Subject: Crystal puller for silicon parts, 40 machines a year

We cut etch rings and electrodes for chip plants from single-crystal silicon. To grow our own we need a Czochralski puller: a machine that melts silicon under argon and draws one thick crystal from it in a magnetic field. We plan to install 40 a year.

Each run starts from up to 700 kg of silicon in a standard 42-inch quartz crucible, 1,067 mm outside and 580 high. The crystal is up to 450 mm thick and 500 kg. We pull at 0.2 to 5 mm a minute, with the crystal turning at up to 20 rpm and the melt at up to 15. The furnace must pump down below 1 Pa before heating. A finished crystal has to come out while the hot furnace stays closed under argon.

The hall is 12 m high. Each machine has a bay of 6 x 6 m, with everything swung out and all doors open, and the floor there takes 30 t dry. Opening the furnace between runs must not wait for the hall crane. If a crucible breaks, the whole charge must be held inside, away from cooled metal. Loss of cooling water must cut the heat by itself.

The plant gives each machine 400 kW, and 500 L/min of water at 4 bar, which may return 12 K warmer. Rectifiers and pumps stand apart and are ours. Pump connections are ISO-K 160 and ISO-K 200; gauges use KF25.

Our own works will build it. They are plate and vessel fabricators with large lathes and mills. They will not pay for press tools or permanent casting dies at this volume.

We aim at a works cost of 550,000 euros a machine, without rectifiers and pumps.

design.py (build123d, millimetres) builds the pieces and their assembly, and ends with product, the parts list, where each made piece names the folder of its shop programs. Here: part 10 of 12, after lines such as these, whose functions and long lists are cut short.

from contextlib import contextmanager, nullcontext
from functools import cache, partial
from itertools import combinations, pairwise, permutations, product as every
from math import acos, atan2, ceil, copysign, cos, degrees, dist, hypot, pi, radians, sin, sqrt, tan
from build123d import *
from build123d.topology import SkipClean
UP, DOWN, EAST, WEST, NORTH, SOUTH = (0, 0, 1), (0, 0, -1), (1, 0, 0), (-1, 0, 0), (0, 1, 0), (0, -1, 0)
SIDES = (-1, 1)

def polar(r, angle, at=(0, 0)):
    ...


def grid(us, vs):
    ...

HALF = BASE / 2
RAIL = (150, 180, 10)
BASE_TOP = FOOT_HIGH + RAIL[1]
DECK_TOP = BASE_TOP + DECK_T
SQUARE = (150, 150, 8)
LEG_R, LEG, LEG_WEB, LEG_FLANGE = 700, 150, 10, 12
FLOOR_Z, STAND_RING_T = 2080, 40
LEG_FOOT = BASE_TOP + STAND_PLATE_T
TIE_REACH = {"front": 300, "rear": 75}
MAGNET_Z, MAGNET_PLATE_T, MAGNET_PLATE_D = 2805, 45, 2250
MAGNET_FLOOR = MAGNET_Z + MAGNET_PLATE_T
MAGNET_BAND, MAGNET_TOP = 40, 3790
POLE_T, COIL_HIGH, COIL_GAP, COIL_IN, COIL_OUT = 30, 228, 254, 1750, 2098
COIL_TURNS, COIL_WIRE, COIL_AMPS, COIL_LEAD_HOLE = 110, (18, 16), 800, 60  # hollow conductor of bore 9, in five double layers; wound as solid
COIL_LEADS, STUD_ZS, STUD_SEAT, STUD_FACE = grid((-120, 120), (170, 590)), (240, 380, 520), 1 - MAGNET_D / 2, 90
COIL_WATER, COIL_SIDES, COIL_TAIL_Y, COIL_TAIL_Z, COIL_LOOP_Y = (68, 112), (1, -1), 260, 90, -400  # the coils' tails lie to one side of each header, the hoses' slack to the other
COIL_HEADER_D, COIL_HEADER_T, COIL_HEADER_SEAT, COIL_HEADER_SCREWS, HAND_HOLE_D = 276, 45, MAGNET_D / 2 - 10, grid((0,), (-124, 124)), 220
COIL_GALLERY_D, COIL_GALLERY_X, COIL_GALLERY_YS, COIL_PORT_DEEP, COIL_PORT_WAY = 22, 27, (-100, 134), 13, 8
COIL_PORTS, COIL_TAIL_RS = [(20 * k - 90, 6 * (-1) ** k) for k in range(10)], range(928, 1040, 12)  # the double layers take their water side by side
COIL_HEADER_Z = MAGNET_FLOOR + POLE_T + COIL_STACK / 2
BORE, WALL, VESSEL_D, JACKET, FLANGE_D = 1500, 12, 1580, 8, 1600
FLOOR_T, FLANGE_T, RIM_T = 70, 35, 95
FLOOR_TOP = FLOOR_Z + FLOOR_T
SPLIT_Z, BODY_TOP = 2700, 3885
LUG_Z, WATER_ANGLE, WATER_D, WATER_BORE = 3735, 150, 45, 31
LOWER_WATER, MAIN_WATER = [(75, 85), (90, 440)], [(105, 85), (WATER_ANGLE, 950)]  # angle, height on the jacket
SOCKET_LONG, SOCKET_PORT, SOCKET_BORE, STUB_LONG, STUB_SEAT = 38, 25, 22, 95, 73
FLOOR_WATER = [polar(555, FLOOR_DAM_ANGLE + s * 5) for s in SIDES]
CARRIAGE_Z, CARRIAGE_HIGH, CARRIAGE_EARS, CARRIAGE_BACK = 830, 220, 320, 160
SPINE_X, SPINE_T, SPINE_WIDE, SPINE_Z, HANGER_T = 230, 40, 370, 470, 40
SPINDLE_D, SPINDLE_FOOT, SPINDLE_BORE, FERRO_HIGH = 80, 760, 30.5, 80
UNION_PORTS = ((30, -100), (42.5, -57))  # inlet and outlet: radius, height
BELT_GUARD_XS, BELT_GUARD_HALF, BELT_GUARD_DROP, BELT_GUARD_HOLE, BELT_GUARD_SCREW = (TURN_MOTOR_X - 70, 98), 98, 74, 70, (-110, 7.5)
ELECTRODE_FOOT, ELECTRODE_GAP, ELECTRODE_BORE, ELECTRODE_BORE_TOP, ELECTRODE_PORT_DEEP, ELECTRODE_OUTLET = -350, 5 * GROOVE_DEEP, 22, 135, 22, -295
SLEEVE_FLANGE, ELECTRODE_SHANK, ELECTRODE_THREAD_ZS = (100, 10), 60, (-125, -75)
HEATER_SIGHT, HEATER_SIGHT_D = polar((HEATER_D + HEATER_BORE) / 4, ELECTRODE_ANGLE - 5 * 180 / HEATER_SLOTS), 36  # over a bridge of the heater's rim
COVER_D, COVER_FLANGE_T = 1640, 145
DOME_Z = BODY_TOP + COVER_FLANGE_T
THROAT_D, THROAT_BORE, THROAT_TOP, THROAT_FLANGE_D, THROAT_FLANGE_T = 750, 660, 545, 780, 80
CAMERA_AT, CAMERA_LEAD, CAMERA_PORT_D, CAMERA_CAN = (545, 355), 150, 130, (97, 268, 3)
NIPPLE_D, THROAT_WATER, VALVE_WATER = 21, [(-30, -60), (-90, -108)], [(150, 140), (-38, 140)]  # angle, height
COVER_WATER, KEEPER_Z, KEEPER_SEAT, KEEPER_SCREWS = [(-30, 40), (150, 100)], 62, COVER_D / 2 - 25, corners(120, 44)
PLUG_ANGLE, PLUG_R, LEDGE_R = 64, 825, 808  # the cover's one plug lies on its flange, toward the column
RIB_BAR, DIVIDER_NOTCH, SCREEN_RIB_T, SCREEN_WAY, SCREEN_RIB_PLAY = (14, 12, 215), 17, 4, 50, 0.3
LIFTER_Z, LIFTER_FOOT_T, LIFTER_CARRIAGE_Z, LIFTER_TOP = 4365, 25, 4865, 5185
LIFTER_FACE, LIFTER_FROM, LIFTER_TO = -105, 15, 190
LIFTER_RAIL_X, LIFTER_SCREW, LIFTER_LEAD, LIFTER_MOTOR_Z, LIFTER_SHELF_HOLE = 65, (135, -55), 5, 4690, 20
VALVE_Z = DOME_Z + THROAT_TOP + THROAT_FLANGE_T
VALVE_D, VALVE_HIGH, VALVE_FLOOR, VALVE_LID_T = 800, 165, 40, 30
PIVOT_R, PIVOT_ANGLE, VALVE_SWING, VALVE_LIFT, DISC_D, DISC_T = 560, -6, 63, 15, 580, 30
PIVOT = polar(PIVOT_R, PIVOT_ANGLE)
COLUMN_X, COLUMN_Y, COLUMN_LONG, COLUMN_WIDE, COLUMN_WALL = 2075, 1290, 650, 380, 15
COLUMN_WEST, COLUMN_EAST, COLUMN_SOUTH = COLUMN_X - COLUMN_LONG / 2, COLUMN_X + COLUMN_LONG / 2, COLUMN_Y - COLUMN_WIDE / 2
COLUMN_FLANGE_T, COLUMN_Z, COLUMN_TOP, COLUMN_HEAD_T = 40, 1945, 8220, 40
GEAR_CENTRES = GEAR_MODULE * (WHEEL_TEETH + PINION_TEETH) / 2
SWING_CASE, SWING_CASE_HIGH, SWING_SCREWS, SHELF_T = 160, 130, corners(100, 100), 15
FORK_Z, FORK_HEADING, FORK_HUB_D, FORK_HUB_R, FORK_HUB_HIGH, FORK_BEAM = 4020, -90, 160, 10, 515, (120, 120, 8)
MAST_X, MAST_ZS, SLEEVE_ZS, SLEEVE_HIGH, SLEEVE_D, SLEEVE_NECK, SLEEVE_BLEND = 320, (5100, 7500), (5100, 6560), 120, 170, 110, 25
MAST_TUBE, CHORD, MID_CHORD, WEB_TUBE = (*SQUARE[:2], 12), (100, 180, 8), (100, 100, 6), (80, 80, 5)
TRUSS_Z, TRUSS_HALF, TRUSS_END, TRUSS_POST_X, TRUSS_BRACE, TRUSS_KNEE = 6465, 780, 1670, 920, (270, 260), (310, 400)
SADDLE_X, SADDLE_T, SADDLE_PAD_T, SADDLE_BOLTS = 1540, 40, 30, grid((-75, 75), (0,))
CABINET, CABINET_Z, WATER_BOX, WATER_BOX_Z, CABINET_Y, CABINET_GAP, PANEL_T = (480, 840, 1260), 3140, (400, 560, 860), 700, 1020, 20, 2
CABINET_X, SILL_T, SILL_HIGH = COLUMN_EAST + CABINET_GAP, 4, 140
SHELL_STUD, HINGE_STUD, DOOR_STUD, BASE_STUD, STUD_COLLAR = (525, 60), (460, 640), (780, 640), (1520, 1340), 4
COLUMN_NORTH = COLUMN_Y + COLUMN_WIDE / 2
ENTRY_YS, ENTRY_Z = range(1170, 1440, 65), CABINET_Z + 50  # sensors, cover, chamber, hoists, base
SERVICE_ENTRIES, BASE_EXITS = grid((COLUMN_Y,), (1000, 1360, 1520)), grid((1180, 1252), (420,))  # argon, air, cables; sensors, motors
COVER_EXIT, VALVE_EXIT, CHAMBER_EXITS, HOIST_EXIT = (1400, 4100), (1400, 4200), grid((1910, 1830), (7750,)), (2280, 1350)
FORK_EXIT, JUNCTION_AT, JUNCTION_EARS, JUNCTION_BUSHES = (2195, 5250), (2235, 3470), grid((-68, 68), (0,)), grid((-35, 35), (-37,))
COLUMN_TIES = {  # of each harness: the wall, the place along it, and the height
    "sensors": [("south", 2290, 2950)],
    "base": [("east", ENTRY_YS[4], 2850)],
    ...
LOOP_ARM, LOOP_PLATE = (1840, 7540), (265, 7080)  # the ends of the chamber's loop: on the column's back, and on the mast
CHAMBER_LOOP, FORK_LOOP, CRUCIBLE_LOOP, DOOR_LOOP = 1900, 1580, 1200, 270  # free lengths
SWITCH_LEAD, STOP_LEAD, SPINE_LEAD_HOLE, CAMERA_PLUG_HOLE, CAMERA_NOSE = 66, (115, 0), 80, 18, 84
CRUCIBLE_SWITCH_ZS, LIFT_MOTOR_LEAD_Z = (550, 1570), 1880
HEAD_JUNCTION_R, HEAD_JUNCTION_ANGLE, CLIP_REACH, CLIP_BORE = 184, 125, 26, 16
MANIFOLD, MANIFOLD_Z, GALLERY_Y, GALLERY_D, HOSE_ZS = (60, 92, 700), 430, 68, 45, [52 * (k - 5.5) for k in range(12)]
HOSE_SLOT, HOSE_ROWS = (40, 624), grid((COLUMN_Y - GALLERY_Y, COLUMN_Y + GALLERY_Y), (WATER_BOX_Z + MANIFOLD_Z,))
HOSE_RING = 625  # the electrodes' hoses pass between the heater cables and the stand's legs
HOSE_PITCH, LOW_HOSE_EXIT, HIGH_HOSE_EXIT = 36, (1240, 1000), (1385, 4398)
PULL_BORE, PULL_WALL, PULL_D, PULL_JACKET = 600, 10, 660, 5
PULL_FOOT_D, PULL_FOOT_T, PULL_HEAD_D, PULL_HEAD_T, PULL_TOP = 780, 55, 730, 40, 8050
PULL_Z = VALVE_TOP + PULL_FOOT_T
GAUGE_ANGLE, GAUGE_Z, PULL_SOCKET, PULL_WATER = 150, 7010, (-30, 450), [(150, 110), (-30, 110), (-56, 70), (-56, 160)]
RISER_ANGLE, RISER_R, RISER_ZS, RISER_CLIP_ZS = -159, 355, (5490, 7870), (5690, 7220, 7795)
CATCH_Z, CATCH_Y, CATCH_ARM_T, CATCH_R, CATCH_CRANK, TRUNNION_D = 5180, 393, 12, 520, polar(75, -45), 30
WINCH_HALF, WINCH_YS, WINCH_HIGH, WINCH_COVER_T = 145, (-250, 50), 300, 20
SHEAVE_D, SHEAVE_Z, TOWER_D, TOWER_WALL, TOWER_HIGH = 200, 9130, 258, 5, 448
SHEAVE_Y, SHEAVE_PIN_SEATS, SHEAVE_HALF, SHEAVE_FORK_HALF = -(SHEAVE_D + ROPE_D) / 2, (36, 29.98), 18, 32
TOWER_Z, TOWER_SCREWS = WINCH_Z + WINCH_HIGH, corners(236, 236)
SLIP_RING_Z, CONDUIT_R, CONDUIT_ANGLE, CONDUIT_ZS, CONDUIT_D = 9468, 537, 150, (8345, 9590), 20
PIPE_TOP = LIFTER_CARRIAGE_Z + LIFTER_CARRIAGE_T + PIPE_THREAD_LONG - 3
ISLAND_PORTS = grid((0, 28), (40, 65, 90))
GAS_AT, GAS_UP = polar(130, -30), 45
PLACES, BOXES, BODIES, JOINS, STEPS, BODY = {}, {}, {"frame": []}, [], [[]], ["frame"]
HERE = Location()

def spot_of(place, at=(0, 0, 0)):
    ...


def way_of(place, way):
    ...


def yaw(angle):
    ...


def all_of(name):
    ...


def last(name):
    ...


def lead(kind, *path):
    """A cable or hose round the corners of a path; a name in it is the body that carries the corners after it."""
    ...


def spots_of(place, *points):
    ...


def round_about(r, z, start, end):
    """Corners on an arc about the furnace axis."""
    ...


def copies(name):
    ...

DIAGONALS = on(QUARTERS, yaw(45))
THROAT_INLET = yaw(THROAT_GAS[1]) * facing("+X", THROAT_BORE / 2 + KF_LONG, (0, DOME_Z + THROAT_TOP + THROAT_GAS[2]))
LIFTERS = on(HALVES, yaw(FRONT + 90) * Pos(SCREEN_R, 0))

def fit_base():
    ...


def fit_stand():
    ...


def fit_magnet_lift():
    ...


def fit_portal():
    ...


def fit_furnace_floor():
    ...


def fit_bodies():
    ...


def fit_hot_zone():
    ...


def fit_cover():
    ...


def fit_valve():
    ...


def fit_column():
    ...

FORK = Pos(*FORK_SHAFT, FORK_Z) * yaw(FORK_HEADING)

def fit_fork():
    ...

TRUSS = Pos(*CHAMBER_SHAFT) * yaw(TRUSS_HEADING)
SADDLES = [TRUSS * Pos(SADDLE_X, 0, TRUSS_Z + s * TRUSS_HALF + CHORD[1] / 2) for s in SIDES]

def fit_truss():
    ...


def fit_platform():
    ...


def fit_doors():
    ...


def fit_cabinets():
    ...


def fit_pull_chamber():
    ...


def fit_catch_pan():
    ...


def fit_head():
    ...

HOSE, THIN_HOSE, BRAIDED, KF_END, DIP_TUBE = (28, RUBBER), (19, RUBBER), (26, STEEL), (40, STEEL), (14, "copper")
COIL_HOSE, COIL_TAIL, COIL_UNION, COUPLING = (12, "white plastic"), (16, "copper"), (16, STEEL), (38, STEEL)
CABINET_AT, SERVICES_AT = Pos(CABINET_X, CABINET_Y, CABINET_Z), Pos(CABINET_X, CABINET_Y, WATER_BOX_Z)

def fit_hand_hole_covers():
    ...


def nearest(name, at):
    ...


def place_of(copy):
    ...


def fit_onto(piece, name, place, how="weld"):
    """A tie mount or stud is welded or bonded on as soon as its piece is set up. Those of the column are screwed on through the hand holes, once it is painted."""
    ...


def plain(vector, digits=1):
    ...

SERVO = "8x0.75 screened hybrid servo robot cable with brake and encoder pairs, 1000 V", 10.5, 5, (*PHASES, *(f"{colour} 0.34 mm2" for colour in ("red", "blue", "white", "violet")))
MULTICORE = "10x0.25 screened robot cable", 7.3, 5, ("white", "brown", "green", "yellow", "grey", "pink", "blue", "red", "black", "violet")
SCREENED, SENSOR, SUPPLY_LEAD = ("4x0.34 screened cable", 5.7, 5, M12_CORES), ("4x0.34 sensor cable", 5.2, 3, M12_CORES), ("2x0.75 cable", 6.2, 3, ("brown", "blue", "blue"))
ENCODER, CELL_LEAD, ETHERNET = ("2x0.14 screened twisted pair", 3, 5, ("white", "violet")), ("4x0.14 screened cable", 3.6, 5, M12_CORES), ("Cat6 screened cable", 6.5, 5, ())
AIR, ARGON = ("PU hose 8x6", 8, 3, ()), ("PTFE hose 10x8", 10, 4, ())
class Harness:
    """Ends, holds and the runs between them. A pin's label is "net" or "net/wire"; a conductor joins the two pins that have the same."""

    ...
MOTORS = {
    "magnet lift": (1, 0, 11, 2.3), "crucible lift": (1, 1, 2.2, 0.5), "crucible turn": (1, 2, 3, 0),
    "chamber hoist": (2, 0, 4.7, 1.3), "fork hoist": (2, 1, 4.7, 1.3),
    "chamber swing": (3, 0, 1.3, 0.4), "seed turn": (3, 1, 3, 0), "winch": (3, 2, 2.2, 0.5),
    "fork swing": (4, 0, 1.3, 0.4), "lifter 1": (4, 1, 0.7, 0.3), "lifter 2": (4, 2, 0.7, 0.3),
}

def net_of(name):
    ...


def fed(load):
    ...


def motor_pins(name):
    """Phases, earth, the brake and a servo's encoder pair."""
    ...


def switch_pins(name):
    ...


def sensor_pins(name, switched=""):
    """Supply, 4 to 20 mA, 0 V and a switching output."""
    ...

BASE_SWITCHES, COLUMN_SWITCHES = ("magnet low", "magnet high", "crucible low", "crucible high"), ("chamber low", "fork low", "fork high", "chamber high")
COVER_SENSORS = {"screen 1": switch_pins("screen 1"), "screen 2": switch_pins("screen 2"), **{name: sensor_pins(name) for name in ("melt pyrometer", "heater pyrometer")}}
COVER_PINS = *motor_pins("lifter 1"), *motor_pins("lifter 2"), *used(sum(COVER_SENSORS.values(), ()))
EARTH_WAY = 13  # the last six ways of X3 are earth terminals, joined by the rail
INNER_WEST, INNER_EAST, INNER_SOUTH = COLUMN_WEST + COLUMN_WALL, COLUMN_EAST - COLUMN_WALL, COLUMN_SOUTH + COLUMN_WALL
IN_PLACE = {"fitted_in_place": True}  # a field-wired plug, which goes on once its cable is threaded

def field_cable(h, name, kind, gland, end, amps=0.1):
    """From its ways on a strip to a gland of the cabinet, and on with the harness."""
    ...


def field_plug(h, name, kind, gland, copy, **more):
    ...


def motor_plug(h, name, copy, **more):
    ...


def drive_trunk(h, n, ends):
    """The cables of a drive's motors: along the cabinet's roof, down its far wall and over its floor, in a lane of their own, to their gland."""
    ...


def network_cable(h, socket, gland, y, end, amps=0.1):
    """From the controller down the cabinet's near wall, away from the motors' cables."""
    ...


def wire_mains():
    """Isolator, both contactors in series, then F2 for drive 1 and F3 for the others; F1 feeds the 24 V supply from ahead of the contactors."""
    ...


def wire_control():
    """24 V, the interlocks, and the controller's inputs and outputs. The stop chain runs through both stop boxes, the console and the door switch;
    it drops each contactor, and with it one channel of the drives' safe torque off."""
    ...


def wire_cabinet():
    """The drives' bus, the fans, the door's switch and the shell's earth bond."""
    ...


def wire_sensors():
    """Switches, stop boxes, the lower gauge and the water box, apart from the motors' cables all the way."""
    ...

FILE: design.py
def wire_services():
    """Ready-made leads in the water box: each flow switch to the rail beside it, and the rail and the argon controller to the IO-Link ports of the valve island."""
    manifold, island, x = "Water manifold-1", "Valve island-1", CABINET_X + 235
    leads = {f"Flow switch {k + 1}": ((manifold, len(HOSE_ZS) + k), (manifold, k), 0.04) for k in range(len(HOSE_ZS))}
    for name, (*ports, amps) in (leads | {"Flow rail": ((island, 2), (manifold, 24), 0.5), "Argon": ((island, 3), ("Flow controller-1", 0), 0.4)}).items():
        h, pins = Harness(f"{name} lead"), (fed("island")[0], "", "GND", net_of(name))
        start, end = (h.plug(word, copy, pins, socket, straight=0, keyed="its length") for word, (copy, socket) in zip(("port", "unit"), ports))
        (_, y, z), (u, v, w) = (h.ends[word]["at"] for word in (start, end))
        h.run(start, *([(u, y, z), (u, v, w + 120)] if name == "Argon" else [(x, y, z), (x, v, w)]), end)
        h.cable(SENSOR, start, end, amps)


def wire_base():
    """Out of the pedestal and along the base's back rail. The crucible's turning motor rides on the carriage, and takes a hanging loop."""
    h, y = Harness("Base motors"), ENTRY_YS[4]
    ends = {name: motor_plug(h, name, copy, **more) for name, copy, more in (
        ("magnet lift", "Magnet motor-1", {}), ("crucible lift", "Crucible lift motor-1", {}), ("crucible turn", "Turn motor-1", {"exit_": DOWN}))}
    gland = drive_trunk(h, 1, ends)
    h.run(h.terminals("X3", -1, ["PE"], EARTH_WAY), gland)
    (gate, z), lane, rail = BASE_EXITS[1], 1352, 585
    exit_ = h.gland((COLUMN_WEST, gate, z), WEST)
    h.run(exit_, h.lug("frame", fit_onto("Long cross member", "Earth stud", Pos(*BASE_STUD, BASE_TOP)), STUD_COLLAR, EAST, ["PE"]))
    h.wires(10, 0)
    down = *h.column_ties("base", DOWN), h.tie("Column flange", (COLUMN_EAST - 75, 1285, COLUMN_Z - 20), WEST, DOWN), h.tie("Pedestal channel", (INNER_EAST, y, 1700), WEST, DOWN)
    rails = h.ties("Long rail", [(x, rail, BASE_TOP) for x in (1180, 830)], UP, WEST)
    plate = h.ties("Stand plate", [(x, 655, LEG_FOOT) for x in (380, 60, -250)], UP, WEST)
    out = (2364, y, z), h.tie("Pedestal back", (2150, COLUMN_NORTH - COLUMN_WALL, z), SOUTH, WEST), (1900, gate, z), exit_, (lane, gate, DECK_TOP + 25), *h.ties("Deck plate", [(lane, v, DECK_TOP) for v in (1100, 740)], UP, SOUTH)
    h.run(gland, (2290, y, ENTRY_Z), (2290, y, 3040), *down, *out, (lane, rail, DECK_TOP + 21), *rails, (600, 640, LEG_FOOT + 22), *plate)
    x = h.ends[ends["magnet lift"]]["at"][0]
    front = h.tie("Long rail", (-850, rail, BASE_TOP), UP, WEST), (x, rail, BASE_TOP + 25), (-1230, 440, BASE_TOP + 20), h.tie("Long rail", (RAIL[0] - HALF, 270, 250), EAST, SOUTH)
    h.run(plate[-1], (-600, 650, LEG_FOOT + 18), *front, (x + 20, 0, 270), ends["magnet lift"])
    spine = h.ties("Drive spine", [(SPINE_X + SPINE_T, 0, up) for up in (600, 1080, 1560)], EAST, UP)
    over = (720, 540, 400), (690, 330, 420), h.tie("Stand plate", (600, 130, LEG_FOOT), UP, (-1, -1, 0)), (470, 0, 378), (285, 0, 378)
    h.run(rails[-1], *over, *spine, (350, 0, 1740), (350, 0, LIFT_MOTOR_LEAD_Z), ends["crucible lift"])
    leg, face = DIAGONALS[1] * Pos(LEG_R, 0), -LEG / 2
    arch = h.tie("Stand leg", (66, face, 700), SOUTH, UP, leg), *spots_of(leg, (70, face - 15, 1080), (-70, face - 15, 1080)), h.tie("Stand leg", (-66, face, 960), SOUTH, DOWN, leg)
    guard = h.tie("Belt guard", (BELT_GUARD_XS[0], 0, CARRIAGE_Z - 45), WEST, UP)
    h.run(plate[-1], spot_of(leg, (66, face - 15, LEG_FOOT + 30)), *arch, CRUCIBLE_LOOP, guard, ends["crucible turn"])


def wire_hoists():
    """Up the column, and out through its head."""
    h, y, top = Harness("Hoists"), ENTRY_YS[3], COLUMN_TOP + COLUMN_HEAD_T
    ends = {name: motor_plug(h, name, f"Hoist motor-{n}", keyed="inserts turned 80 degrees apart") for n, name in enumerate(("fork hoist", "chamber hoist"), 1)}
    head = h.gland((*HOIST_EXIT, top), UP)
    h.run(drive_trunk(h, 2, ends), *up_the_column(h, "hoists"), head)
    for end, way in zip(ends.values(), ([(2210, 1150)], [(1850, 1400)])):
        h.run(head, *((*at, h.ends[end]["at"][2]) for at in (HOIST_EXIT, *way)), end)


def up_the_column(h, name):
    """From a gland of the cabinet up the column's wall, tied wherever a hand reaches in."""
    _, y, _ = COLUMN_TIES[name][0]
    return (2290, y, ENTRY_Z), (2290, y, ENTRY_Z + 160), *h.column_ties(name)


def wire_column():
    """The four limit switches of chamber and fork, through grommets, to the back of the junction box."""
    h = Harness("Column switches", last("Grommet"))
    ties = h.column_ties("switches")
    h.run(*ties)
    for k, (name, tie) in enumerate(zip(COLUMN_SWITCHES, (ties[3], ties[1], ties[3], ties[4])), 1):
        copy = f"Limit switch-{4 + k}"
        start, end = h.plug(f"port {k}", "Junction box-1", switch_pins(name), k, keyed="numbered sleeve"), h.plug(name, copy, switch_pins(name), straight=0, after=copy if k == 4 else h.after, **IN_PLACE)
        u, _, z = h.ends[start]["at"]
        h.run(start, (u, 1190 + 12 * (k in (1, 4)), z), ties[0])
        inside = spot_of(place_of(copy), (-SWITCH_LEAD, 0, -55))
        h.run(tie, inside, h.grommet(inside), end)
        h.cable(SENSOR, start, end)


def on_ledge(h, angle):
    return h.tie("Cover flange", (LEDGE_R, 0, DOME_Z), UP, NORTH, yaw(angle))


def cover_plug(h, side, mate):
    """A modular pair: two motor inserts, one for signals and a screened one for Ethernet. It is parted before the cover is lifted."""
    at = yaw(PLUG_ANGLE) * Pos(PLUG_R, 0, DOME_Z + 23)
    return h.end("cover plug", None, "heavy-duty 34", (0, 0, 0), (0, side, 0), COVER_PINS, frame=at, row=way_of(at, EAST), amps=10, mates=f"{mate}.cover plug")


def wire_cover_feed():
    """To the cover's plug, and out of the column's window in a loop that follows the fork."""
    h, y = Harness("Cover feed"), ENTRY_YS[1]
    plug, swing = cover_plug(h, -1, "Cover"), motor_plug(h, "fork swing", "Swing motor-1", exit_=way_of(FORK, NORTH))
    gland = drive_trunk(h, 4, {"fork swing": swing, "lifter 1": plug, "lifter 2": plug})
    field_cable(h, "cover", MULTICORE, gland, plug)
    network_cable(h, 1, gland, y, plug, 0.2)
    *way, tie, higher = up_the_column(h, "cover")
    gate, z = COVER_EXIT
    exit_, ledge = h.gland((COLUMN_WEST, gate, z), WEST), on_ledge(h, PLUG_ANGLE - 16)
    h.run(gland, *way, tie, (2300, 1280, z), (1990, 1280, z), (1870, gate, z), exit_)
    h.run(exit_, (1600, gate, z), (1300, 1170, z - 110), (*polar(940, 30), z - 80), ledge, plug, cover="braid")
    (x, z), side = FORK_EXIT, FORK_HUB_D / 2
    window = higher, (x, y, z), (x, COLUMN_SOUTH - 40, z), *h.column_ties("fork loop", DOWN)
    hub = h.ties("Fork hub", [(-50, side, up) for up in (60, 380)], NORTH, UP, FORK)
    shelf = h.ties("Swing shelf", [(u, 85, FORK_HUB_HIGH + SHELF_T / 2) for u in (50, GEAR_CENTRES)], NORTH, EAST, FORK)
    h.run(tie, *window, FORK_LOOP, *hub, spot_of(FORK, (-50, 100, 522)), *shelf, *spots_of(FORK, (400, 130, 522), (435, 130, 695)), swing)


def wire_cover():
    """From its plug over the dome and both ways round the throat."""
    h, z = Harness("Cover", "@cover"), LIFTER_Z + 35
    plug, fork = cover_plug(h, 1, "Cover feed"), h.breakout((*polar(560, 94), z - 60), (*polar(-1, 94), 0.27))
    h.run(plug, on_ledge(h, PLUG_ANGLE + 16), (*polar(830, 92), DOME_Z + 30), (*polar(760, 94), DOME_Z + 250), fork, cover="braid")
    rib = lambda angle, way: h.tie("Throat rib", (THROAT_D / 2 + RIB_BAR[0], 0, z), EAST, way, yaw(angle))
    right, left = rib(0, SOUTH), rib(120, NORTH)
    h.run(fork, (*polar(440, 92), z - 20), rib(60, SOUTH), *round_about(430, z, 40, 20), right)
    h.run(fork, (*polar(445, 95), z - 20), left)
    feet = [h.tie("Lifter foot", (-80, 0, LIFTER_Z + LIFTER_FOOT_T / 2), WEST, way, at) for at, way in zip(LIFTERS, (SOUTH, NORTH))]
    for n, (at, ring, foot) in enumerate(zip(LIFTERS, (right, left), feet), 1):
        motor = motor_plug(h, f"lifter {n}", f"Lifter motor-{n}")
        switch = h.plug(f"screen {n}", f"Lifter switch-{n}", COVER_SENSORS[f"screen {n}"], exit_=DOWN)
        h.run(ring, foot)
        h.run(foot if n == 2 else ring, *spots_of(at, (-60, 125, z + 30), (LIFTER_SCREW[0], 125, LIFTER_MOTOR_Z - 170)), motor)
        edge = h.ties("Lifter plate", [(LIFTER_FROM, LIFTER_FACE - 10, up) for up in (4560, 4950)], WEST, UP, at, "glue")
        h.run(ring if n == 2 else foot, spot_of(at, (-70, -125, z + 15)), *edge, switch)
        h.cable(SERVO, plug, motor, *MOTORS[f"lifter {n}"][2:])
        h.cable(SENSOR, plug, switch)
    melt, heater = (h.plug(name, f"Pyrometer-{n}", COVER_SENSORS[name]) for n, name in enumerate(("melt pyrometer", "heater pyrometer"), 1))
    back = h.tie("Lifter plate", (120, LIFTER_FACE - 20, z + 30), SOUTH, EAST, LIFTERS[1], "glue")
    h.run(fork, spot_of(LIFTERS[1], (-60, -190, z)), back, *spots_of(LIFTERS[1], (260, -137, z + 30), (260, 100, z + 10)), melt)
    h.run(fork, (*polar(470, 92), z), (*polar(480, 85), z + 100), (*HEATER_SIGHT, z + 100), heater)
    for end in (melt, heater):
        h.cable(SCREENED, plug, end)
    camera = h.plug("camera", "Camera-1")
    h.run(feet[1], (*polar(470, 172), z + 10), spot_of(place_of("Camera-1"), (0, -220, CAMERA_LEAD - 20)), camera)
    h.cable(ETHERNET, plug, camera, 0.2)


def pipe_air(h):
    """Air and argon, from the water box up the column's west wall; those of the valve and the throat leave it there. Gives the last tie, and the three hoses that go on."""
    ports = [h.end(f"air {k}", "Valve island-1", "fitting", (u, -142, v), SOUTH) for k, (u, v) in enumerate(ISLAND_PORTS, 1)]
    gas = [h.end(f"argon {k}", "Flow controller-1", "fitting", (-90, 0, up), WEST) for k, up in ((1, 75), (2, 28))]
    (y, low), (_, high) = SERVICE_ENTRIES[:2]
    air = h.tie("Water box shell", (2620, CABINET_Y + WATER_BOX[1] - PANEL_T, 1240), SOUTH, EAST)
    argon, flange = h.breakout((2640, y, low), WEST), h.tie("Column flange", (COLUMN_WEST + 75, y, COLUMN_Z - 20), EAST, UP)
    for end in ports:
        h.run(end, (*h.ends[end]["at"][:2], 1240), air)
    for end in gas:
        h.run(end, (2780, h.ends[end]["at"][1], low), (2780, y, low), argon)
    both = h.breakout((2200, y, 1520), (-1, 0, 1))
    h.run(air, (2720, 1556, 1240), (2720, y, high), h.gland((CABINET_X, y, high), WEST), (2320, y, high), both, flange)
    h.run(argon, h.gland((CABINET_X, y, low), WEST, False), (2290, y, low), (2290, y, 1300), both)
    wall = h.column_ties("hoses")
    h.run(flange, *wall)
    gate, z = VALVE_EXIT
    under = h.tie("Valve body", (580, 520, VALVE_Z), DOWN, (-1, -1, 0))
    h.run(wall[0], (1860, 1270, z), (1860, gate, z), h.gland((COLUMN_WEST, gate, z), WEST), (1600, gate, z), (1300, 1170, z), (800, 740, VALVE_Z - 50), under)
    flank = Pos(*PIVOT) * yaw(PIVOT_ANGLE + 180 - VALVE_SWING - degrees(acos((95 - 150) / PIVOT_R)))
    side = h.tie("Valve body", (95, 100, VALVE_Z + 110), EAST, UP, flank)
    h.run(under, (490, 400, VALVE_Z - 25), spot_of(flank, (115, 100, VALVE_Z - 60)), side)
    for k, port in enumerate(ports[:4]):
        end = h.plug(f"valve {k + 1}", "Valve actuator-1", socket=k)
        h.run(side, tuple(Vector(h.ends[end]["at"]) + Vector(h.ends[end]["out"]) * 45), end)
        h.cable(AIR, port, end)
    throat = argon_end(h, "throat", THROAT_INLET)
    h.run(under, (480, 470, VALVE_Z - 30), (200, 600, VALVE_Z - 90), spot_of(THROAT_INLET, (0, 0, 170)), throat)
    h.cable(ARGON, gas[0], throat)
    return wall[-1], *ports[4:], gas[1]


def argon_end(h, name, flange, owner="frame", **more):
    """The hose's KF25 end seats on the flange's face."""
    lead(KF_END, owner, *spots_of(flange, (0, 0, 20), (0, 0, 0)))
    h.end(name, nearest("Small flange", spot_of(flange)), "fitting", (0, 0, 20), UP, pins={"1": plain(spot_of(flange, (0, 0, 20)))}, **IN_PLACE, **more)
    h.ends[name]["at"] = plain(spot_of(flange, (13, 13, 0)))
    return name

def wire_chamber():
    """Cables and hoses leave the column's back, and follow the arm's lift and swing in one hanging loop; then along the upper chord and up the chamber's back."""
    h, conduit, lid = Harness("Chamber"), yaw(CONDUIT_ANGLE), PULL_TOP
    outward = way_of(conduit, EAST)
    ends = {name: motor_plug(h, name, copy, exit_=way) for name, copy, way in (
        ("chamber swing", "Swing motor-2", way_of(TRUSS, SOUTH)), ("seed turn", "Turn motor-2", None), ("winch", "Slip ring-1", outward))}
    gland = drive_trunk(h, 3, ends)
    box = field_plug(h, "head box", MULTICORE, gland, "Junction box-2")
    hoses, *air, argon = pipe_air(h)
    (x, z), tip = LOOP_ARM, COLUMN_NORTH + TIE_REACH["front"] + 5
    arm = h.tie("Tie cap", (x, tip, z), NORTH, DOWN)
    for start, (u, up) in zip(((gland, *up_the_column(h, "chamber")), (hoses,)), CHAMBER_EXITS):
        h.run(*start, (u, 1200, up), h.gland((u, COLUMN_NORTH, up), NORTH, hoses not in start), (x, tip + 24, up), arm)
    (x, z), chord_z, face = LOOP_PLATE, TRUSS_Z + TRUSS_HALF, -CHORD[0] / 2
    plate = h.tie("Rail cap", (x + 10, -180, z - 65), EAST, UP, TRUSS)
    h.run(arm, CHAMBER_LOOP, plate, cover="braid")
    mast = h.tie("Arm mast", (MAST_X - SQUARE[0] / 2, 40, 7020), WEST, DOWN, TRUSS)
    h.run(plate, *spots_of(TRUSS, (295, -180, 7230), (222, -100, 7230), (230, 40, 7200)), mast, spot_of(TRUSS, (235, 130, 6725)), ends["chamber swing"])
    chord = h.ties("Arm chord", [(u, face, chord_z) for u in (620, 1060, 1500)], SOUTH, EAST, TRUSS)
    edge = 350, -60, SADDLE_PAD_T + SADDLE_T / 2
    saddle = h.tie("Chamber saddle", edge, SOUTH, UP, SADDLES[1])
    rim = h.tie("Pull head flange", (PULL_HEAD_D / 2, 0, lid - 60), EAST, UP, yaw(110))
    h.run(plate, spot_of(TRUSS, (300, -180, chord_z)), *chord, spot_of(TRUSS, (1890, -82, chord_z)), saddle, rim)
    middle, lower = h.tie("Arm middle chord", (1590, face, TRUSS_Z), SOUTH, DOWN, TRUSS), h.tie("Chamber saddle", edge, SOUTH, DOWN, SADDLES[0])
    h.run(chord[-1], spot_of(TRUSS, (1590, -70, chord_z)), middle, spot_of(SADDLES[0], (350, -78, 220)), lower)
    for k, (port, up) in enumerate(zip(air, (-75, -308)), 1):
        end = h.end(f"pan {k}", "Pan cylinder-1", "fitting", (42, 0, up), EAST)
        h.run(lower, *spots_of(place_of("Pan cylinder-1"), (-220, 15, up + 10), (-60, -90, up), (90, -90, up), (90, 0, up)), end)
        h.cable(AIR, port, end)
    top = [h.tie("Pull lid", (290, 0, lid), UP, SOUTH, yaw(angle)) for angle in (62, 28)]
    h.run(rim, (*polar(385, 108), lid + 70), (*polar(305, 84), lid + 45), *top, ends["seed turn"])
    inlet = argon_end(h, "pull lid", Pos(*GAS_AT, lid + GAS_UP), "chamber", after=last("Small flange"))
    h.run(top[-1], (270, 0, lid + 40), (240, -40, lid + 160), (*GAS_AT, lid + 160), inlet)
    h.cable(ARGON, argon, inlet)
    gauge_port, weight_port = (h.plug(f"port {k}", "Junction box-2", sensor_pins(name), k, keyed="numbered sleeve") for k, name in ((1, "upper gauge"), (2, "weight")))
    h.run(rim, (*polar(390, 112), lid + 124), box)
    gauge, stator = h.plug("upper gauge", "Vacuum gauge-2", sensor_pins("upper gauge")), h.plug("weight", "Slip ring-1", sensor_pins("weight"), 1, exit_=outward)
    case = place_of("Vacuum gauge-2")
    beside = h.tie("Pull head flange", (PULL_HEAD_D / 2, 0, lid - 60), EAST, DOWN, yaw(142)), h.tie("Vacuum gauge", (34, -26, -60), SOUTH, DOWN, case, "glue")
    h.run(gauge_port, (*polar(378, 140), lid + 140), *beside, *spots_of(case, (32, -95, -345), (32, 0, -345)), gauge)
    *clips, first = all_of("Conduit clip")
    ways = [outward, *[UP] * 4, *[way_of(conduit, WEST)] * 2]
    clips = [h.node("clip", spot_of(place_of(copy), (CLIP_REACH, 0, 0)), way, 7, {"by": copy}) for copy, way in zip((first, *clips), ways)]
    r, (low, high) = CONDUIT_R + CLIP_REACH, CONDUIT_ZS
    h.run(rim, (*polar(330, 116), low - 60), spot_of(conduit, (290, 0, low - CLIP_REACH)), clips[0])
    h.run(weight_port, clips[0])
    h.run(clips[0], spot_of(conduit, (r, 0, low - CLIP_REACH)), *clips[1:5], spot_of(conduit, (r, -CLIP_REACH, high)), *clips[5:], ends["winch"])
    h.run(clips[-1], stator)
    h.cable(SCREENED, gauge_port, gauge)
    h.cable(SCREENED, weight_port, stator)


def wire_head():
    """The slip ring's rotor comes with its leads, which turn with the head; so does the load cell's cable."""
    h, lid = Harness("Head"), TOWER_Z + TOWER_HIGH
    rotor = h.end("rotor", "Slip ring rotor-1", "lead", (0, 0, -75), DOWN, (*motor_pins("winch"), *sensor_pins("weight")), straight=0, pitch=0.8)
    winch, amplifier = motor_plug(h, "winch", "Winch motor-1", **IN_PLACE), h.plug("amplifier", "Weighing amplifier-1", sensor_pins("weight"), **IN_PLACE)
    bridge = "EXCITE+", "BRIDGE-", "EXCITE-", "BRIDGE+"
    cell, cell_input = h.plug("load cell", "Load cell-1", bridge, exit_=(-0.6, 0.8, 0)), h.plug("cell input", "Weighing amplifier-1", bridge, 1)
    _, y, z = h.ends[winch]["at"]
    tower = h.tie("Tower tube", (0, SHEAVE_Y + TOWER_D / 2, lid - 130), NORTH, DOWN)
    housing = h.tie("Winch housing", (-110, WINCH_YS[1], z), NORTH, WEST, how="glue")
    h.run(rotor, (0, 0, lid + 30), (0, 60, lid + 30), tower, (0, 66, TOWER_Z + 50), (0, 66, z), housing, cover="braid")
    h.run(housing, (-170, 66, z), (-170, y, z), winch, cover="braid")
    h.run(cell, (-60, 0, lid + 60), (-40, 55, lid + 20), tower)
    for end in (amplifier, cell_input):
        h.run(housing, end)
    h.cable(CELL_LEAD, cell, cell_input)
    h.cable(CELL_LEAD, rotor, amplifier)
    power = {label: h.labels[winch].pop(label) for label in motor_pins("winch")[:6]}
    h.cable(ENCODER, rotor, winch)
    h.labels[winch] = power
    h.wires(0.5, MOTORS["winch"][2], "PTFE", "black")


def wire_magnet():
    """The coils are in series, opposed, by two tails at each end; the rectifier's lines end on the lowest and the highest stud."""
    floor = MAGNET_FLOOR + MAGNET_BAND
    for k, ((y, z), stud, net) in enumerate(zip(COIL_LEADS, (0, 2, 1, 1), ("MAGNET+", "MAGNET-", "MAGNET_LINK", "MAGNET_LINK")), 1):
        h, labels = Harness(f"Coil tail {k}", last("Stud terminal")), (f"{net}/1", f"{net}/2")
        coil = h.end("coil", f"Magnet coil-{1 + (z > STUD_ZS[1])}", "lead", (-sqrt((COIL_OUT / 2) ** 2 - y * y), y, floor + z), WEST, labels, frame=HERE)
        h.run(coil, (STUD_SEAT - STUD_FACE - 25, y, floor + z), h.lug("stud", f"Stud terminal-{stud + 1}", STUD_FACE, (0, y, z - STUD_ZS[stud]), labels, 20, mm2=240))
        h.wires(240, COIL_AMPS // 2, "silicone", "red" if k == 1 else "black")


def bond_door():
    """The wire bows into the cabinet, clear of the edges at the hinge."""
    h = Harness("Door bond")
    bow = spots_of(CABINET_AT, *((x, y, DOOR_STUD[1]) for x, y in ((405, 822), (385, 770), (420, 715), (475, 720))))
    h.run(h.lug("shell", "Earth stud-2", STUD_COLLAR, WEST, ["PE"]), DOOR_LOOP, *bow, h.lug("door", "Earth stud-4", STUD_COLLAR, SOUTH, ["PE"]))
    h.wires(6, 0, "flex")


SUPPLY, RETURN = 0, 1


def low_line(row, n, x):
    """From the n-th port of a manifold through the pedestal, and behind the posts to x."""
    (y, middle), lane = HOSE_ROWS[row], LOW_HOSE_EXIT[0] + HOSE_PITCH * (row - 0.5)
    return [(*at, middle + HOSE_ZS[n]) for at in ((CABINET_X + PANEL_T, y), (2200, y), (1850, lane), (x, lane))]


def riser_to(row, n, x, y, z):
    """Under the lowered magnet, and up to a port that looks down."""
    way = low_line(row, n, x)
    return [*way, (x, y, way[-1][2]), (x, y, z)]


def high_line(row, n):
    """From one of the six upper ports up the column, and out toward the furnace."""
    (y, middle), lane, z = HOSE_ROWS[row], HIGH_HOSE_EXIT[0] + HOSE_PITCH * (row - 0.5), HIGH_HOSE_EXIT[1] + HOSE_PITCH * (n - 8.5)
    x, port = COLUMN_X + HOSE_PITCH * (n - 8.5), middle + HOSE_ZS[n]
    return [(CABINET_X + PANEL_T, y, port), (x, y, port), (x, y, 3400), (x, lane, 3900), (x, lane, z), (1400, lane, z)]


def radially(angle, z, *radii):
    return [(*polar(r, angle), z) for r in radii]


def pipe_base():
    """Crucible shaft and its seal; each pair of electrodes; bottom plate; lower body; both coils; the main body's inlet."""
    (r_in, z_in), (r_out, z_out), seal = *((r, SPINDLE_FOOT + z) for r, z in UNION_PORTS), CARRIAGE_Z + CARRIAGE_HIGH + FERRO_HIGH / 2
    for row, x, tail in ((SUPPLY, 0, [(0, 170, z_in), (0, r_in, z_in)]), (RETURN, -130, [(-52, 190, 700), (-52, 190, seal), (-52, 88, seal)])):
        way = low_line(row, 0, x)
        lead(HOSE, *way, (x, 750, way[-1][2]), (x, 700, 420), (x, 330, 420), "crucible carriage", *tail)
    lead(THIN_HOSE, "crucible carriage", (0, r_out, z_out), (0, 170, z_out), (-24, 170, seal), (-24, 88, seal))
    electrodes = [spots_of(place, (0, 0, ELECTRODE_FOOT), (ELECTRODE_SHANK / 2, 0, ELECTRODE_OUTLET), (110, 0, ELECTRODE_OUTLET)) for place in PLACES["Electrode"]]
    for place in PLACES["Electrode"]:
        lead(DIP_TUBE, *spots_of(place, (0, 0, ELECTRODE_FOOT), (0, 0, ELECTRODE_BORE_TOP - 15)))
    under = lambda port, z: (*port[:2], z)
    for n, (first, second), z, (start, end) in ((1, electrodes[:2], 1650, (110, -20)), (2, electrodes[2:], 1730, (70, 200))):
        lead(HOSE, *riser_to(SUPPLY, n, *polar(510, start), z - 40), under(first[0], z - 40), first[0])
        lead(HOSE, *first[1:], under(first[2], z), *round_about(HOSE_RING, z, start, end), under(second[0], z), second[0])
        lead(HOSE, *riser_to(RETURN, n, *polar(550, 40 + 20 * n), z - 40), *round_about(HOSE_RING, z - 40, 40 + 20 * n, end)[1:], under(second[2], z - 40), second[2], second[1])
    socket = lambda foot, angle, up: (*polar(VESSEL_D / 2 + SOCKET_PORT, angle), foot + FLANGE_T + up - WATER_D / 2)
    for row in (SUPPLY, RETURN):
        lead(HOSE, *riser_to(row, 3, *FLOOR_WATER[row], FLOOR_Z))
        lead(HOSE, *riser_to(row, 4, *socket(FLOOR_TOP, *LOWER_WATER[row])))
        (x, y), header = polar(MAGNET_PLATE_D / 2 + 70, COIL_WATER[row]), PLACES["Coil header"][row]
        way = low_line(row, 5, x)
        bend, mouth = spots_of(header, *((COIL_GALLERY_X, COIL_GALLERY_YS[1] + out, 0) for out in (170, 0)))
        lead(HOSE, *way, under(way[-1], 700), (x, y, 700), "magnet", (x, y, COIL_HEADER_Z - 250), under(bend, COIL_HEADER_Z - 250), bend, mouth)
        for r, (u, v) in zip(COIL_TAIL_RS, COIL_PORTS):
            within = lambda *spots: spots_of(header, *((sqrt(r**2 - y**2) - COIL_HEADER_SEAT, y, z) for y, z in spots))
            z, elbow, tail = copysign(COIL_TAIL_Z, v), (u - 15, 5 * v), COIL_TAIL_Y - 45
            lead(COIL_UNION, "magnet", spot_of(header, (0, u, v)), *within((u, v), elbow))
            lead(COIL_HOSE, "magnet", *within(elbow, (u - 60, z), (COIL_LOOP_Y / 2, z), (COIL_LOOP_Y, z), (COIL_LOOP_Y, -z), (COIL_LOOP_Y / 2, -z), (0, -z), (tail, -z)))
            lead(COIL_TAIL, "magnet", *within((tail, -z), (COIL_TAIL_Y, -z), (COIL_TAIL_Y, -copysign(COIL_GAP / 2, v))))
    lead(HOSE, *riser_to(SUPPLY, 6, *socket(SPLIT_Z, *MAIN_WATER[0])))


def pipe_cover():
    """The main body's outlet; two circuits up through dome and throat, one of them on through the valve; the valve's disc; the screen."""
    z, stub = SPLIT_Z + FLANGE_T + MAIN_WATER[1][1], VESSEL_D / 2 + STUB_SEAT
    lead(HOSE, *high_line(RETURN, 6), *radially(70, 3950, 1000), *round_about(1000, z, 100, 140), *radially(WATER_ANGLE, z, 1000, stub))
    for n, (angle, up), start in zip((7, 8), COVER_WATER, (45, 80)):
        z = BODY_TOP + up
        lead(HOSE, *high_line(SUPPLY, n), *round_about(950, z, start, angle + copysign(12, start - angle)), *radially(angle, z, 990, COVER_D / 2 - 20 + STUB_SEAT))
    nipple = lambda d, level, angle, up: radially(angle, level + up, d / 2 + 100, d / 2 + 45)
    throat, valve = ([nipple(d, level, *port) for port in ports] for d, level, ports in ((THROAT_D, DOME_Z + THROAT_TOP, THROAT_WATER), (VALVE_D, VALVE_Z, VALVE_WATER)))
    lead(BRAIDED, *throat[0][::-1], *valve[1])
    lead(BRAIDED, *high_line(RETURN, 7), *radially(85, 4550, 900), *radially(125, 4600, 520), *radially(140, 4700, 480), *valve[0])
    lead(BRAIDED, *high_line(RETURN, 8), *round_about(425, throat[1][0][2], 40, -75), *throat[1])
    swivel, top = PLACES["Water swivel"][0], PIPE_TOP
    for row, s in zip((SUPPLY, RETURN), SIDES):
        over = spot_of(swivel, (0, s * 90, 180))
        lead(THIN_HOSE, *high_line(row, 11), (900, 200 + 30 * s, 4600), (800, 100 + 30 * s, over[2]), "valve disc", over, *spots_of(swivel, (0, s * 90, 48), (0, s * 28, 48)))
    for row, n in grid((SUPPLY, RETURN), (7, 8, 9, 11)):
        x, y, z = high_line(row, n)[-1]
        lead(COUPLING, (x + 200, y, z), (x + 300, y, z))  # self-sealing quick couplings, parted before the cover is lifted
    for row, at, side, arch in ((SUPPLY, LIFTERS[0], (120, 150), 70), (RETURN, LIFTERS[1], (-40, -220), 270)):  # the return clears the lifter's switch and its lead
        way = spots_of(at, (side[0] + 60, 3 * side[1], 4480), (*side, 4480))
        lead(HOSE, *high_line(row, 9), *way, "screen", *spots_of(at, (*side, top + arch), (0, 0, top + arch), (0, 0, top)))


def pipe_chamber():
    """In at the jacket's foot and out by the riser, over loops that follow the arm; the spare take-offs are bridged."""
    nipples, skin = [radially(angle, PULL_Z + up, PULL_D / 2 + 85, PULL_D / 2 + 45) for angle, up in PULL_WATER], PULL_D / 2 + 16
    inlet = [*radially(105, 5600, 370), *radially(105, nipples[0][0][2], 370), *radially(135, nipples[0][0][2], 400), *nipples[0]]
    round_front = [(*polar(skin, angle), RISER_ZS[0] - 60) for angle in range(110, 195, 10)]
    outlet = [*radially(95, 5520, 400), *round_front, *((*polar(RISER_R, RISER_ANGLE), RISER_ZS[0] - down) for down in (60, 0))]
    for row, tail in ((SUPPLY, inlet), (RETURN, outlet)):
        way, side = high_line(row, 10), -130 - HOSE_PITCH * row
        chord = spots_of(TRUSS, (MAST_X, side, TRUSS_Z - TRUSS_HALF), (1500, side, TRUSS_Z - TRUSS_HALF))
        lead(BRAIDED, *way, (*way[-1][:2], 3650), spot_of(TRUSS, (MAST_X, side, 3650)), "chamber", *chord, *tail)
    socket = polar(PULL_D / 2 + SOCKET_PORT, PULL_SOCKET[0])
    past_trunnion = polar(PULL_D / 2 + SOCKET_PORT, PULL_SOCKET[0] + 8)
    lead(BRAIDED, "chamber", *nipples[1][::-1], (*past_trunnion, CATCH_Z - 90), (*past_trunnion, CATCH_Z + 50), (*socket, CATCH_Z + 100), (*socket, PULL_Z + PULL_SOCKET[1] - WATER_D / 2))
    lead(BRAIDED, "chamber", *nipples[2][::-1], *nipples[3])


def water_ways():
    """Just inside both mouths of the bottom plate, the lower body and the screen."""
    yield [(*at, FLOOR_Z + 5) for at in FLOOR_WATER]
    yield [spot_of(place, (SOCKET_PORT, 0, 8 - WATER_D / 2)) for place in PLACES["Water socket"][:2]]
    yield [spot_of(place) for place in PLACES["Lock nut"][:2]]


if __name__ == "__main__":
    fit_base()
    fit_magnet_lift()
    fit_stand()
    fit_portal()
    fit_furnace_floor()
    fit_bodies()
    fit_hot_zone()
    fit_cover()
    fit_valve()
    fit_column()
    fit_fork()
    fit_truss()
    fit_pull_chamber()
    fit_catch_pan()
    fit_head()
    fit_platform()
    fit_cabinets()
    wire_mains()
    wire_control()
    wire_cabinet()
    wire_sensors()
    wire_services()
    wire_base()
    wire_hoists()
    wire_column()
    wire_cover_feed()
    wire_cover()
    wire_chamber()
    wire_head()
    wire_magnet()
    fit_hand_hole_covers()
    fit_doors()
    bond_door()
    pipe_base()
    pipe_cover()
    pipe_chamber()
    assembly = Compound(children=[
        *copies("Flange nut"),  # Flange nut
        *copies("Dowel pin"),  # Dowel pin
        *copies("Parallel key"),  # Parallel key
        *copies("Wheel key"),  # Wheel key
        *copies("Grease nipple"),  # Grease nipple
        *copies("Foot sole"),  # Foot sole
        *copies("Foot stub"),  # Foot stub
        *copies("Side rail"),  # Side rail
        *copies("Rail cap"),  # Rail cap
        *copies("Long rail"),  # Long rail
        *copies("Short cross member"),  # Short cross member
        *copies("Long cross member"),  # Long cross member
        *copies("Deck plate"),  # Deck plate
        *copies("Portal post"),  # Portal post
        *copies("Portal knee"),  # Portal knee
        *copies("Portal gusset"),  # Portal gusset
        *copies("Raking brace"),  # Raking brace
        *copies("Short strut"),  # Short strut
        *copies("Long strut"),  # Long strut
        *copies("Weld pad"),  # Weld pad
        *copies("Stand plate"),  # Stand plate
        *copies("Stand leg"),  # Stand leg
        *copies("Stand ring"),  # Stand ring
        *copies("Post shell"),  # Post shell
        *copies("Driven post shell"),  # Driven post shell
        *copies("Post foot"),  # Post foot
        *copies("Post cap"),  # Post cap
        *copies("Post upper band"),  # Post upper band
        *copies("Post lower band"),  # Post lower band
        *copies("Post cover"),  # Post cover
        *copies("Guide socket"),  # Guide socket
        *copies("Guide bar"),  # Guide bar
        *copies("Guide cap"),  # Guide cap
        *copies("Screw cap"),  # Screw cap
        *copies("Jack case"),  # Jack case
        *copies("Jack screw"),  # Jack screw
        *copies("Jack worm"),  # Jack worm
        *copies("Jack nut"),  # Jack nut
        *copies("Screw gaiter"),  # Screw gaiter
        *copies("Magnet arm"),  # Magnet arm
        *copies("Guide bush"),  # Guide bush
        *copies("Magnet stool"),  # Magnet stool
        *copies("Corner gearbox"),  # Corner gearbox
        *copies("Corner gearbox shaft"),  # Corner gearbox shaft
        *copies("Magnet motor"),  # Magnet motor
        *copies("Magnet motor shaft"),  # Magnet motor shaft
        *copies("Gearbox plate"),  # Gearbox plate
        *copies("Line shaft"),  # Line shaft
        *copies("Link shaft"),  # Link shaft
        *copies("Cross shaft"),  # Cross shaft
        *copies("Tie plate"),  # Tie plate
        *copies("Side tie"),  # Side tie
        *copies("Tie cap"),  # Tie cap
        *copies("Tie rib"),  # Tie rib
        *copies("Long tie arm"),  # Long tie arm
        *copies("Tie gusset"),  # Tie gusset
        *copies("Magnet plate"),  # Magnet plate
        *copies("Magnet yoke"),  # Magnet yoke
        *copies("Magnet band"),  # Magnet band
        *copies("Pole ring"),  # Pole ring
        *copies("Magnet liner"),  # Magnet liner
        *copies("Magnet coil"),  # Magnet coil
        *copies("Coil spacer"),  # Coil spacer
        *copies("Coil header"),  # Coil header
        *copies("Terminal box"),  # Terminal box
        *copies("Terminal roof"),  # Terminal roof
        *copies("Terminal hood"),  # Terminal hood
        *copies("Stud terminal"),  # Stud terminal
        *copies("Terminal frame"),  # Terminal frame
        *copies("Terminal lid"),  # Terminal lid
        *copies("Bottom plate"),  # Bottom plate
        *copies("Channel ring"),  # Channel ring
        *copies("Body foot flange"),  # Body foot flange
        *copies("Lower body flange"),  # Lower body flange
        *copies("Main body flange"),  # Main body flange
        *copies("Lower body shell"),  # Lower body shell
        *copies("Lower body jacket"),  # Lower body jacket
        *copies("Main body shell"),  # Main body shell
        *copies("Main body jacket"),  # Main body jacket
        *copies("Jacket baffle"),  # Jacket baffle
        *copies("Water socket"),  # Water socket
        *copies("Water stub"),  # Water stub
        *copies("Body lug"),  # Body lug
        *copies("Pump flange"),  # Pump flange
        *copies("Centring ring"),  # Centring ring
        *copies("Pump downpipe"),  # Pump downpipe
        *copies("Pump collar"),  # Pump collar
        *copies("Bellows rod"),  # Bellows rod
        *copies("Pump bellows"),  # Pump bellows
        *copies("Pump lower slope"),  # Pump lower slope
        *copies("Pump run"),  # Pump run
        *copies("Header leg"),  # Header leg
        *copies("Header"),  # Header
        *copies("Relief valve"),  # Relief valve
        *copies("Pump outlet"),  # Pump outlet
        *copies("Shelf arm"),  # Shelf arm
        *copies("Pipe saddle"),  # Pipe saddle
        *copies("Drive hanger"),  # Drive hanger
        *copies("Drive spine"),  # Drive spine
        *copies("Drive rib"),  # Drive rib
        *copies("Crucible rail"),  # Crucible rail
        *copies("Crucible runner"),  # Crucible runner
        *copies("Crucible carriage"),  # Crucible carriage
        *copies("Screw block"),  # Screw block
        *copies("Crucible screw"),  # Crucible screw
        *copies("Crucible nut"),  # Crucible nut
        *copies("Crucible lift motor"),  # Crucible lift motor
        *copies("Crucible lift hub"),  # Crucible lift hub
        *copies("Turn motor"),  # Turn motor
        *copies("Turn motor shaft"),  # Turn motor shaft
        *copies("Motor pulley"),  # Motor pulley
        *copies("Belt guard"),  # Belt guard
        *copies("Crucible pulley"),  # Crucible pulley
        *copies("Crucible belt"),  # Crucible belt
        *copies("Crucible shaft"),  # Crucible shaft
        *copies("Crucible seal"),  # Crucible seal
        *copies("Bellows foot"),  # Bellows foot
        *copies("Crucible bellows"),  # Crucible bellows
        *copies("Water union"),  # Water union
        *copies("Water union rotor"),  # Water union rotor
        *copies("Electrode"),  # Electrode
        *copies("Electrode sleeve"),  # Electrode sleeve
        *copies("Heater terminal"),  # Heater terminal
        *copies("Electrode nut"),  # Electrode nut
        *copies("Terminal shroud"),  # Terminal shroud
        *copies("Floor felt"),  # Floor felt
        *copies("Spill tray"),  # Spill tray
        *copies("Electrode insulator"),  # Electrode insulator
        *copies("Exhaust cap"),  # Exhaust cap
        *copies("Insulation cylinder"),  # Insulation cylinder
        *copies("Felt cylinder"),  # Felt cylinder
        *copies("Heater"),  # Heater
        *copies("Heater foot"),  # Heater foot
        *copies("Bottom heater"),  # Bottom heater
        *copies("Heater bolt"),  # Heater bolt
        *copies("Support rod"),  # Support rod
        *copies("Crucible tray"),  # Crucible tray
        *copies("Susceptor half"),  # Susceptor half
        *copies("Crucible"),  # Crucible
        *copies("Zone cover"),  # Zone cover
        *copies("Cover felt"),  # Cover felt
        *copies("Guide tube"),  # Guide tube
        *copies("Guide felt"),  # Guide felt
        *copies("Guide liner"),  # Guide liner
        *copies("Cover flange"),  # Cover flange
        *copies("Cover keeper"),  # Cover keeper
        *copies("Inner dome"),  # Inner dome
        *copies("Outer dome"),  # Outer dome
        *copies("Dome apron"),  # Dome apron
        *copies("Pyrometer"),  # Pyrometer
        *copies("Hose nipple"),  # Hose nipple
        *copies("Throat tube"),  # Throat tube
        *copies("Throat jacket"),  # Throat jacket
        *copies("Throat rib"),  # Throat rib
        *copies("Throat flange"),  # Throat flange
        *copies("Screen port"),  # Screen port
        *copies("Camera port"),  # Camera port
        *copies("Sight glass"),  # Sight glass
        *copies("Camera seat"),  # Camera seat
        *copies("Camera"),  # Camera
        *copies("Camera can"),  # Camera can
        *copies("Window neck"),  # Window neck
        *copies("Window gasket"),  # Window gasket
        *copies("Window glass"),  # Window glass
        *copies("Window frame"),  # Window frame
        *copies("Window hood"),  # Window hood
        *copies("Window guard"),  # Window guard
        *copies("Guard leg"),  # Guard leg
        *copies("Screen"),  # Screen
        *copies("Screen jacket"),  # Screen jacket
        *copies("Lock nut"),  # Lock nut
        *copies("Screen pipe"),  # Screen pipe
        *copies("Lifter foot"),  # Lifter foot
        *copies("Lifter plate"),  # Lifter plate
        *copies("Screen bellows"),  # Screen bellows
        *copies("Lifter rail"),  # Lifter rail
        *copies("Lifter runner"),  # Lifter runner
        *copies("Lifter carriage"),  # Lifter carriage
        *copies("Lifter shelf"),  # Lifter shelf
        *copies("Lifter screw"),  # Lifter screw
        *copies("Lifter nut"),  # Lifter nut
        *copies("Lifter motor"),  # Lifter motor
        *copies("Lifter switch"),  # Lifter switch
        *copies("Valve body"),  # Valve body
        *copies("Valve strip"),  # Valve strip
        *copies("Lid seal"),  # Lid seal
        *copies("Valve lid"),  # Valve lid
        *copies("Sight port"),  # Sight port
        *copies("Valve disc"),  # Valve disc
        *copies("Disc cover"),  # Disc cover
        *copies("Valve arm"),  # Valve arm
        *copies("Arm plug"),  # Arm plug
        *copies("Valve shaft"),  # Valve shaft
        *copies("Water swivel"),  # Water swivel
        *copies("Valve gland"),  # Valve gland
        *copies("Valve actuator"),  # Valve actuator
        *copies("Valve piston"),  # Valve piston
        *copies("Valve hub"),  # Valve hub
        *copies("Pedestal channel"),  # Pedestal channel
        *copies("Pedestal back"),  # Pedestal back
        *copies("Column channel"),  # Column channel
        *copies("Column back"),  # Column back
        *copies("Column flange"),  # Column flange
        *copies("Column rib"),  # Column rib
        *copies("Column head"),  # Column head
        *copies("Head gusset"),  # Head gusset
        *copies("Column conduit"),  # Column conduit
        *copies("Conduit lug"),  # Conduit lug
        *copies("Junction box"),  # Junction box
        *copies("Chamber shaft"),  # Chamber shaft
        *copies("Fork shaft"),  # Fork shaft
        *copies("Shaft head"),  # Shaft head
        *copies("Nut cap"),  # Nut cap
        *copies("Head slide"),  # Head slide
        *copies("Head shoe"),  # Head shoe
        *copies("Lift nut"),  # Lift nut
        *copies("Lift screw"),  # Lift screw
        *copies("Thrust housing"),  # Thrust housing
        *copies("Stop sleeve"),  # Stop sleeve
        *copies("Thrust cup"),  # Thrust cup
        *copies("Thrust cone"),  # Thrust cone
        *copies("Hoist motor"),  # Hoist motor
        *copies("Guide block"),  # Guide block
        *copies("Shaft bush"),  # Shaft bush
        *copies("Guide key"),  # Guide key
        *copies("Shaft collar"),  # Shaft collar
        *copies("Swing wheel"),  # Swing wheel
        *copies("Swing pinion"),  # Swing pinion
        *copies("Swing motor"),  # Swing motor
        *copies("Swing motor shaft"),  # Swing motor shaft
        *copies("Swing shelf"),  # Swing shelf
        *copies("Fork hub"),  # Fork hub
        *copies("Fork beam"),  # Fork beam
        *copies("Fork web"),  # Fork web
        *copies("Fork flange"),  # Fork flange
        *copies("Fork nose"),  # Fork nose
        *copies("Fork prong"),  # Fork prong
        *copies("Prong gusset"),  # Prong gusset
        *copies("Prong end"),  # Prong end
        *copies("Hook clevis"),  # Hook clevis
        *copies("Body hook"),  # Body hook
        *copies("Swivel hook"),  # Swivel hook
        *copies("Fork feeler"),  # Fork feeler
        *copies("Arm sleeve"),  # Arm sleeve
        *copies("Arm mast"),  # Arm mast
        *copies("Arm chord"),  # Arm chord
        *copies("Arm middle chord"),  # Arm middle chord
        *copies("Arm post"),  # Arm post
        *copies("Arm brace"),  # Arm brace
        *copies("Arm knee"),  # Arm knee
        *copies("Arm web"),  # Arm web
        *copies("Saddle pad"),  # Saddle pad
        *copies("Deck rail"),  # Deck rail
        *copies("Deck end"),  # Deck end
        *copies("Deck joist"),  # Deck joist
        *copies("Tread plate"),  # Tread plate
        *copies("Landing beam"),  # Landing beam
        *copies("Bracket upright"),  # Bracket upright
        *copies("Bracket beam"),  # Bracket beam
        *copies("Bracket spacer"),  # Bracket spacer
        *copies("Bracket strut"),  # Bracket strut
        *copies("Bracket pad"),  # Bracket pad
        *copies("Keel post"),  # Keel post
        *copies("Long keel brace"),  # Long keel brace
        *copies("Short keel brace"),  # Short keel brace
        *copies("Railing post"),  # Railing post
        *copies("Front hand rail"),  # Front hand rail
        *copies("End hand rail"),  # End hand rail
        *copies("Back hand rail"),  # Back hand rail
        *copies("Landing hand rail"),  # Landing hand rail
        *copies("Front bar"),  # Front bar
        *copies("Back bar"),  # Back bar
        *copies("Side bar"),  # Side bar
        *copies("Landing bar"),  # Landing bar
        *copies("Ladder stile"),  # Ladder stile
        *copies("Ladder rung"),  # Ladder rung
        *copies("Ladder hoop"),  # Ladder hoop
        *copies("Cabinet shell"),  # Cabinet shell
        *copies("Cabinet end"),  # Cabinet end
        *copies("Cabinet sill"),  # Cabinet sill
        *copies("Cabinet door"),  # Cabinet door
        *copies("Cabinet socket"),  # Cabinet socket
        *copies("Water box shell"),  # Water box shell
        *copies("Water box end"),  # Water box end
        *copies("Water box door"),  # Water box door
        *copies("Cabinet hanger"),  # Cabinet hanger
        *copies("Hinge pin leaf"),  # Hinge pin leaf
        *copies("Hinge door leaf"),  # Hinge door leaf
        *copies("Door lock"),  # Door lock
        *copies("Water manifold"),  # Water manifold
        *copies("Flow controller"),  # Flow controller
        *copies("Mounting plate"),  # Mounting plate
        *copies("Device rail"),  # Device rail
        *copies("Circuit breaker"),  # Circuit breaker
        *copies("Contactor"),  # Contactor
        *copies("Power supply"),  # Power supply
        *copies("Controller"),  # Controller
        *copies("Terminal strip"),  # Terminal strip
        *copies("Earth stud"),  # Earth stud
        *copies("Servo drive"),  # Servo drive
        *copies("Isolator"),  # Isolator
        *copies("Filter fan"),  # Filter fan
        *copies("Stop box"),  # Stop box
        *copies("Limit switch"),  # Limit switch
        *copies("Cable gland"),  # Cable gland
        *copies("Grommet"),  # Grommet
        *copies("Tie mount"),  # Tie mount
        *copies("Wiring duct"),  # Wiring duct
        *copies("Valve island"),  # Valve island
        *copies("Interlock board"),  # Interlock board
        *copies("Board support"),  # Board support
        *copies("Pull tube"),  # Pull tube
        *copies("Pull jacket"),  # Pull jacket
        *copies("Pull baffle"),  # Pull baffle
        *copies("Pull foot flange"),  # Pull foot flange
        *copies("Pull head flange"),  # Pull head flange
        *copies("Pull lid"),  # Pull lid
        *copies("Chamber saddle"),  # Chamber saddle
        *copies("Hatch neck"),  # Hatch neck

        *copies("Hatch flange"),  # Hatch flange
        *copies("Hatch door"),  # Hatch door
        *copies("Hatch knob"),  # Hatch knob
        *copies("Peep ring"),  # Peep ring
        *copies("Port neck"),  # Port neck
        *copies("Port flange"),  # Port flange
        *copies("Port ring"),  # Port ring
        *copies("Port claw"),  # Port claw
        *copies("Port elbow"),  # Port elbow
        *copies("Small flange"),  # Small flange
        *copies("Vacuum gauge"),  # Vacuum gauge
        *copies("Water riser"),  # Water riser
        *copies("Riser clip"),  # Riser clip
        *copies("Pan trunnion"),  # Pan trunnion
        *copies("Pan arm"),  # Pan arm
        *copies("Catch pan"),  # Catch pan
        *copies("Cylinder bracket"),  # Cylinder bracket
        *copies("Pan cylinder"),  # Pan cylinder
        *copies("Pan cylinder rod"),  # Pan cylinder rod
        *copies("Eye pin"),  # Eye pin
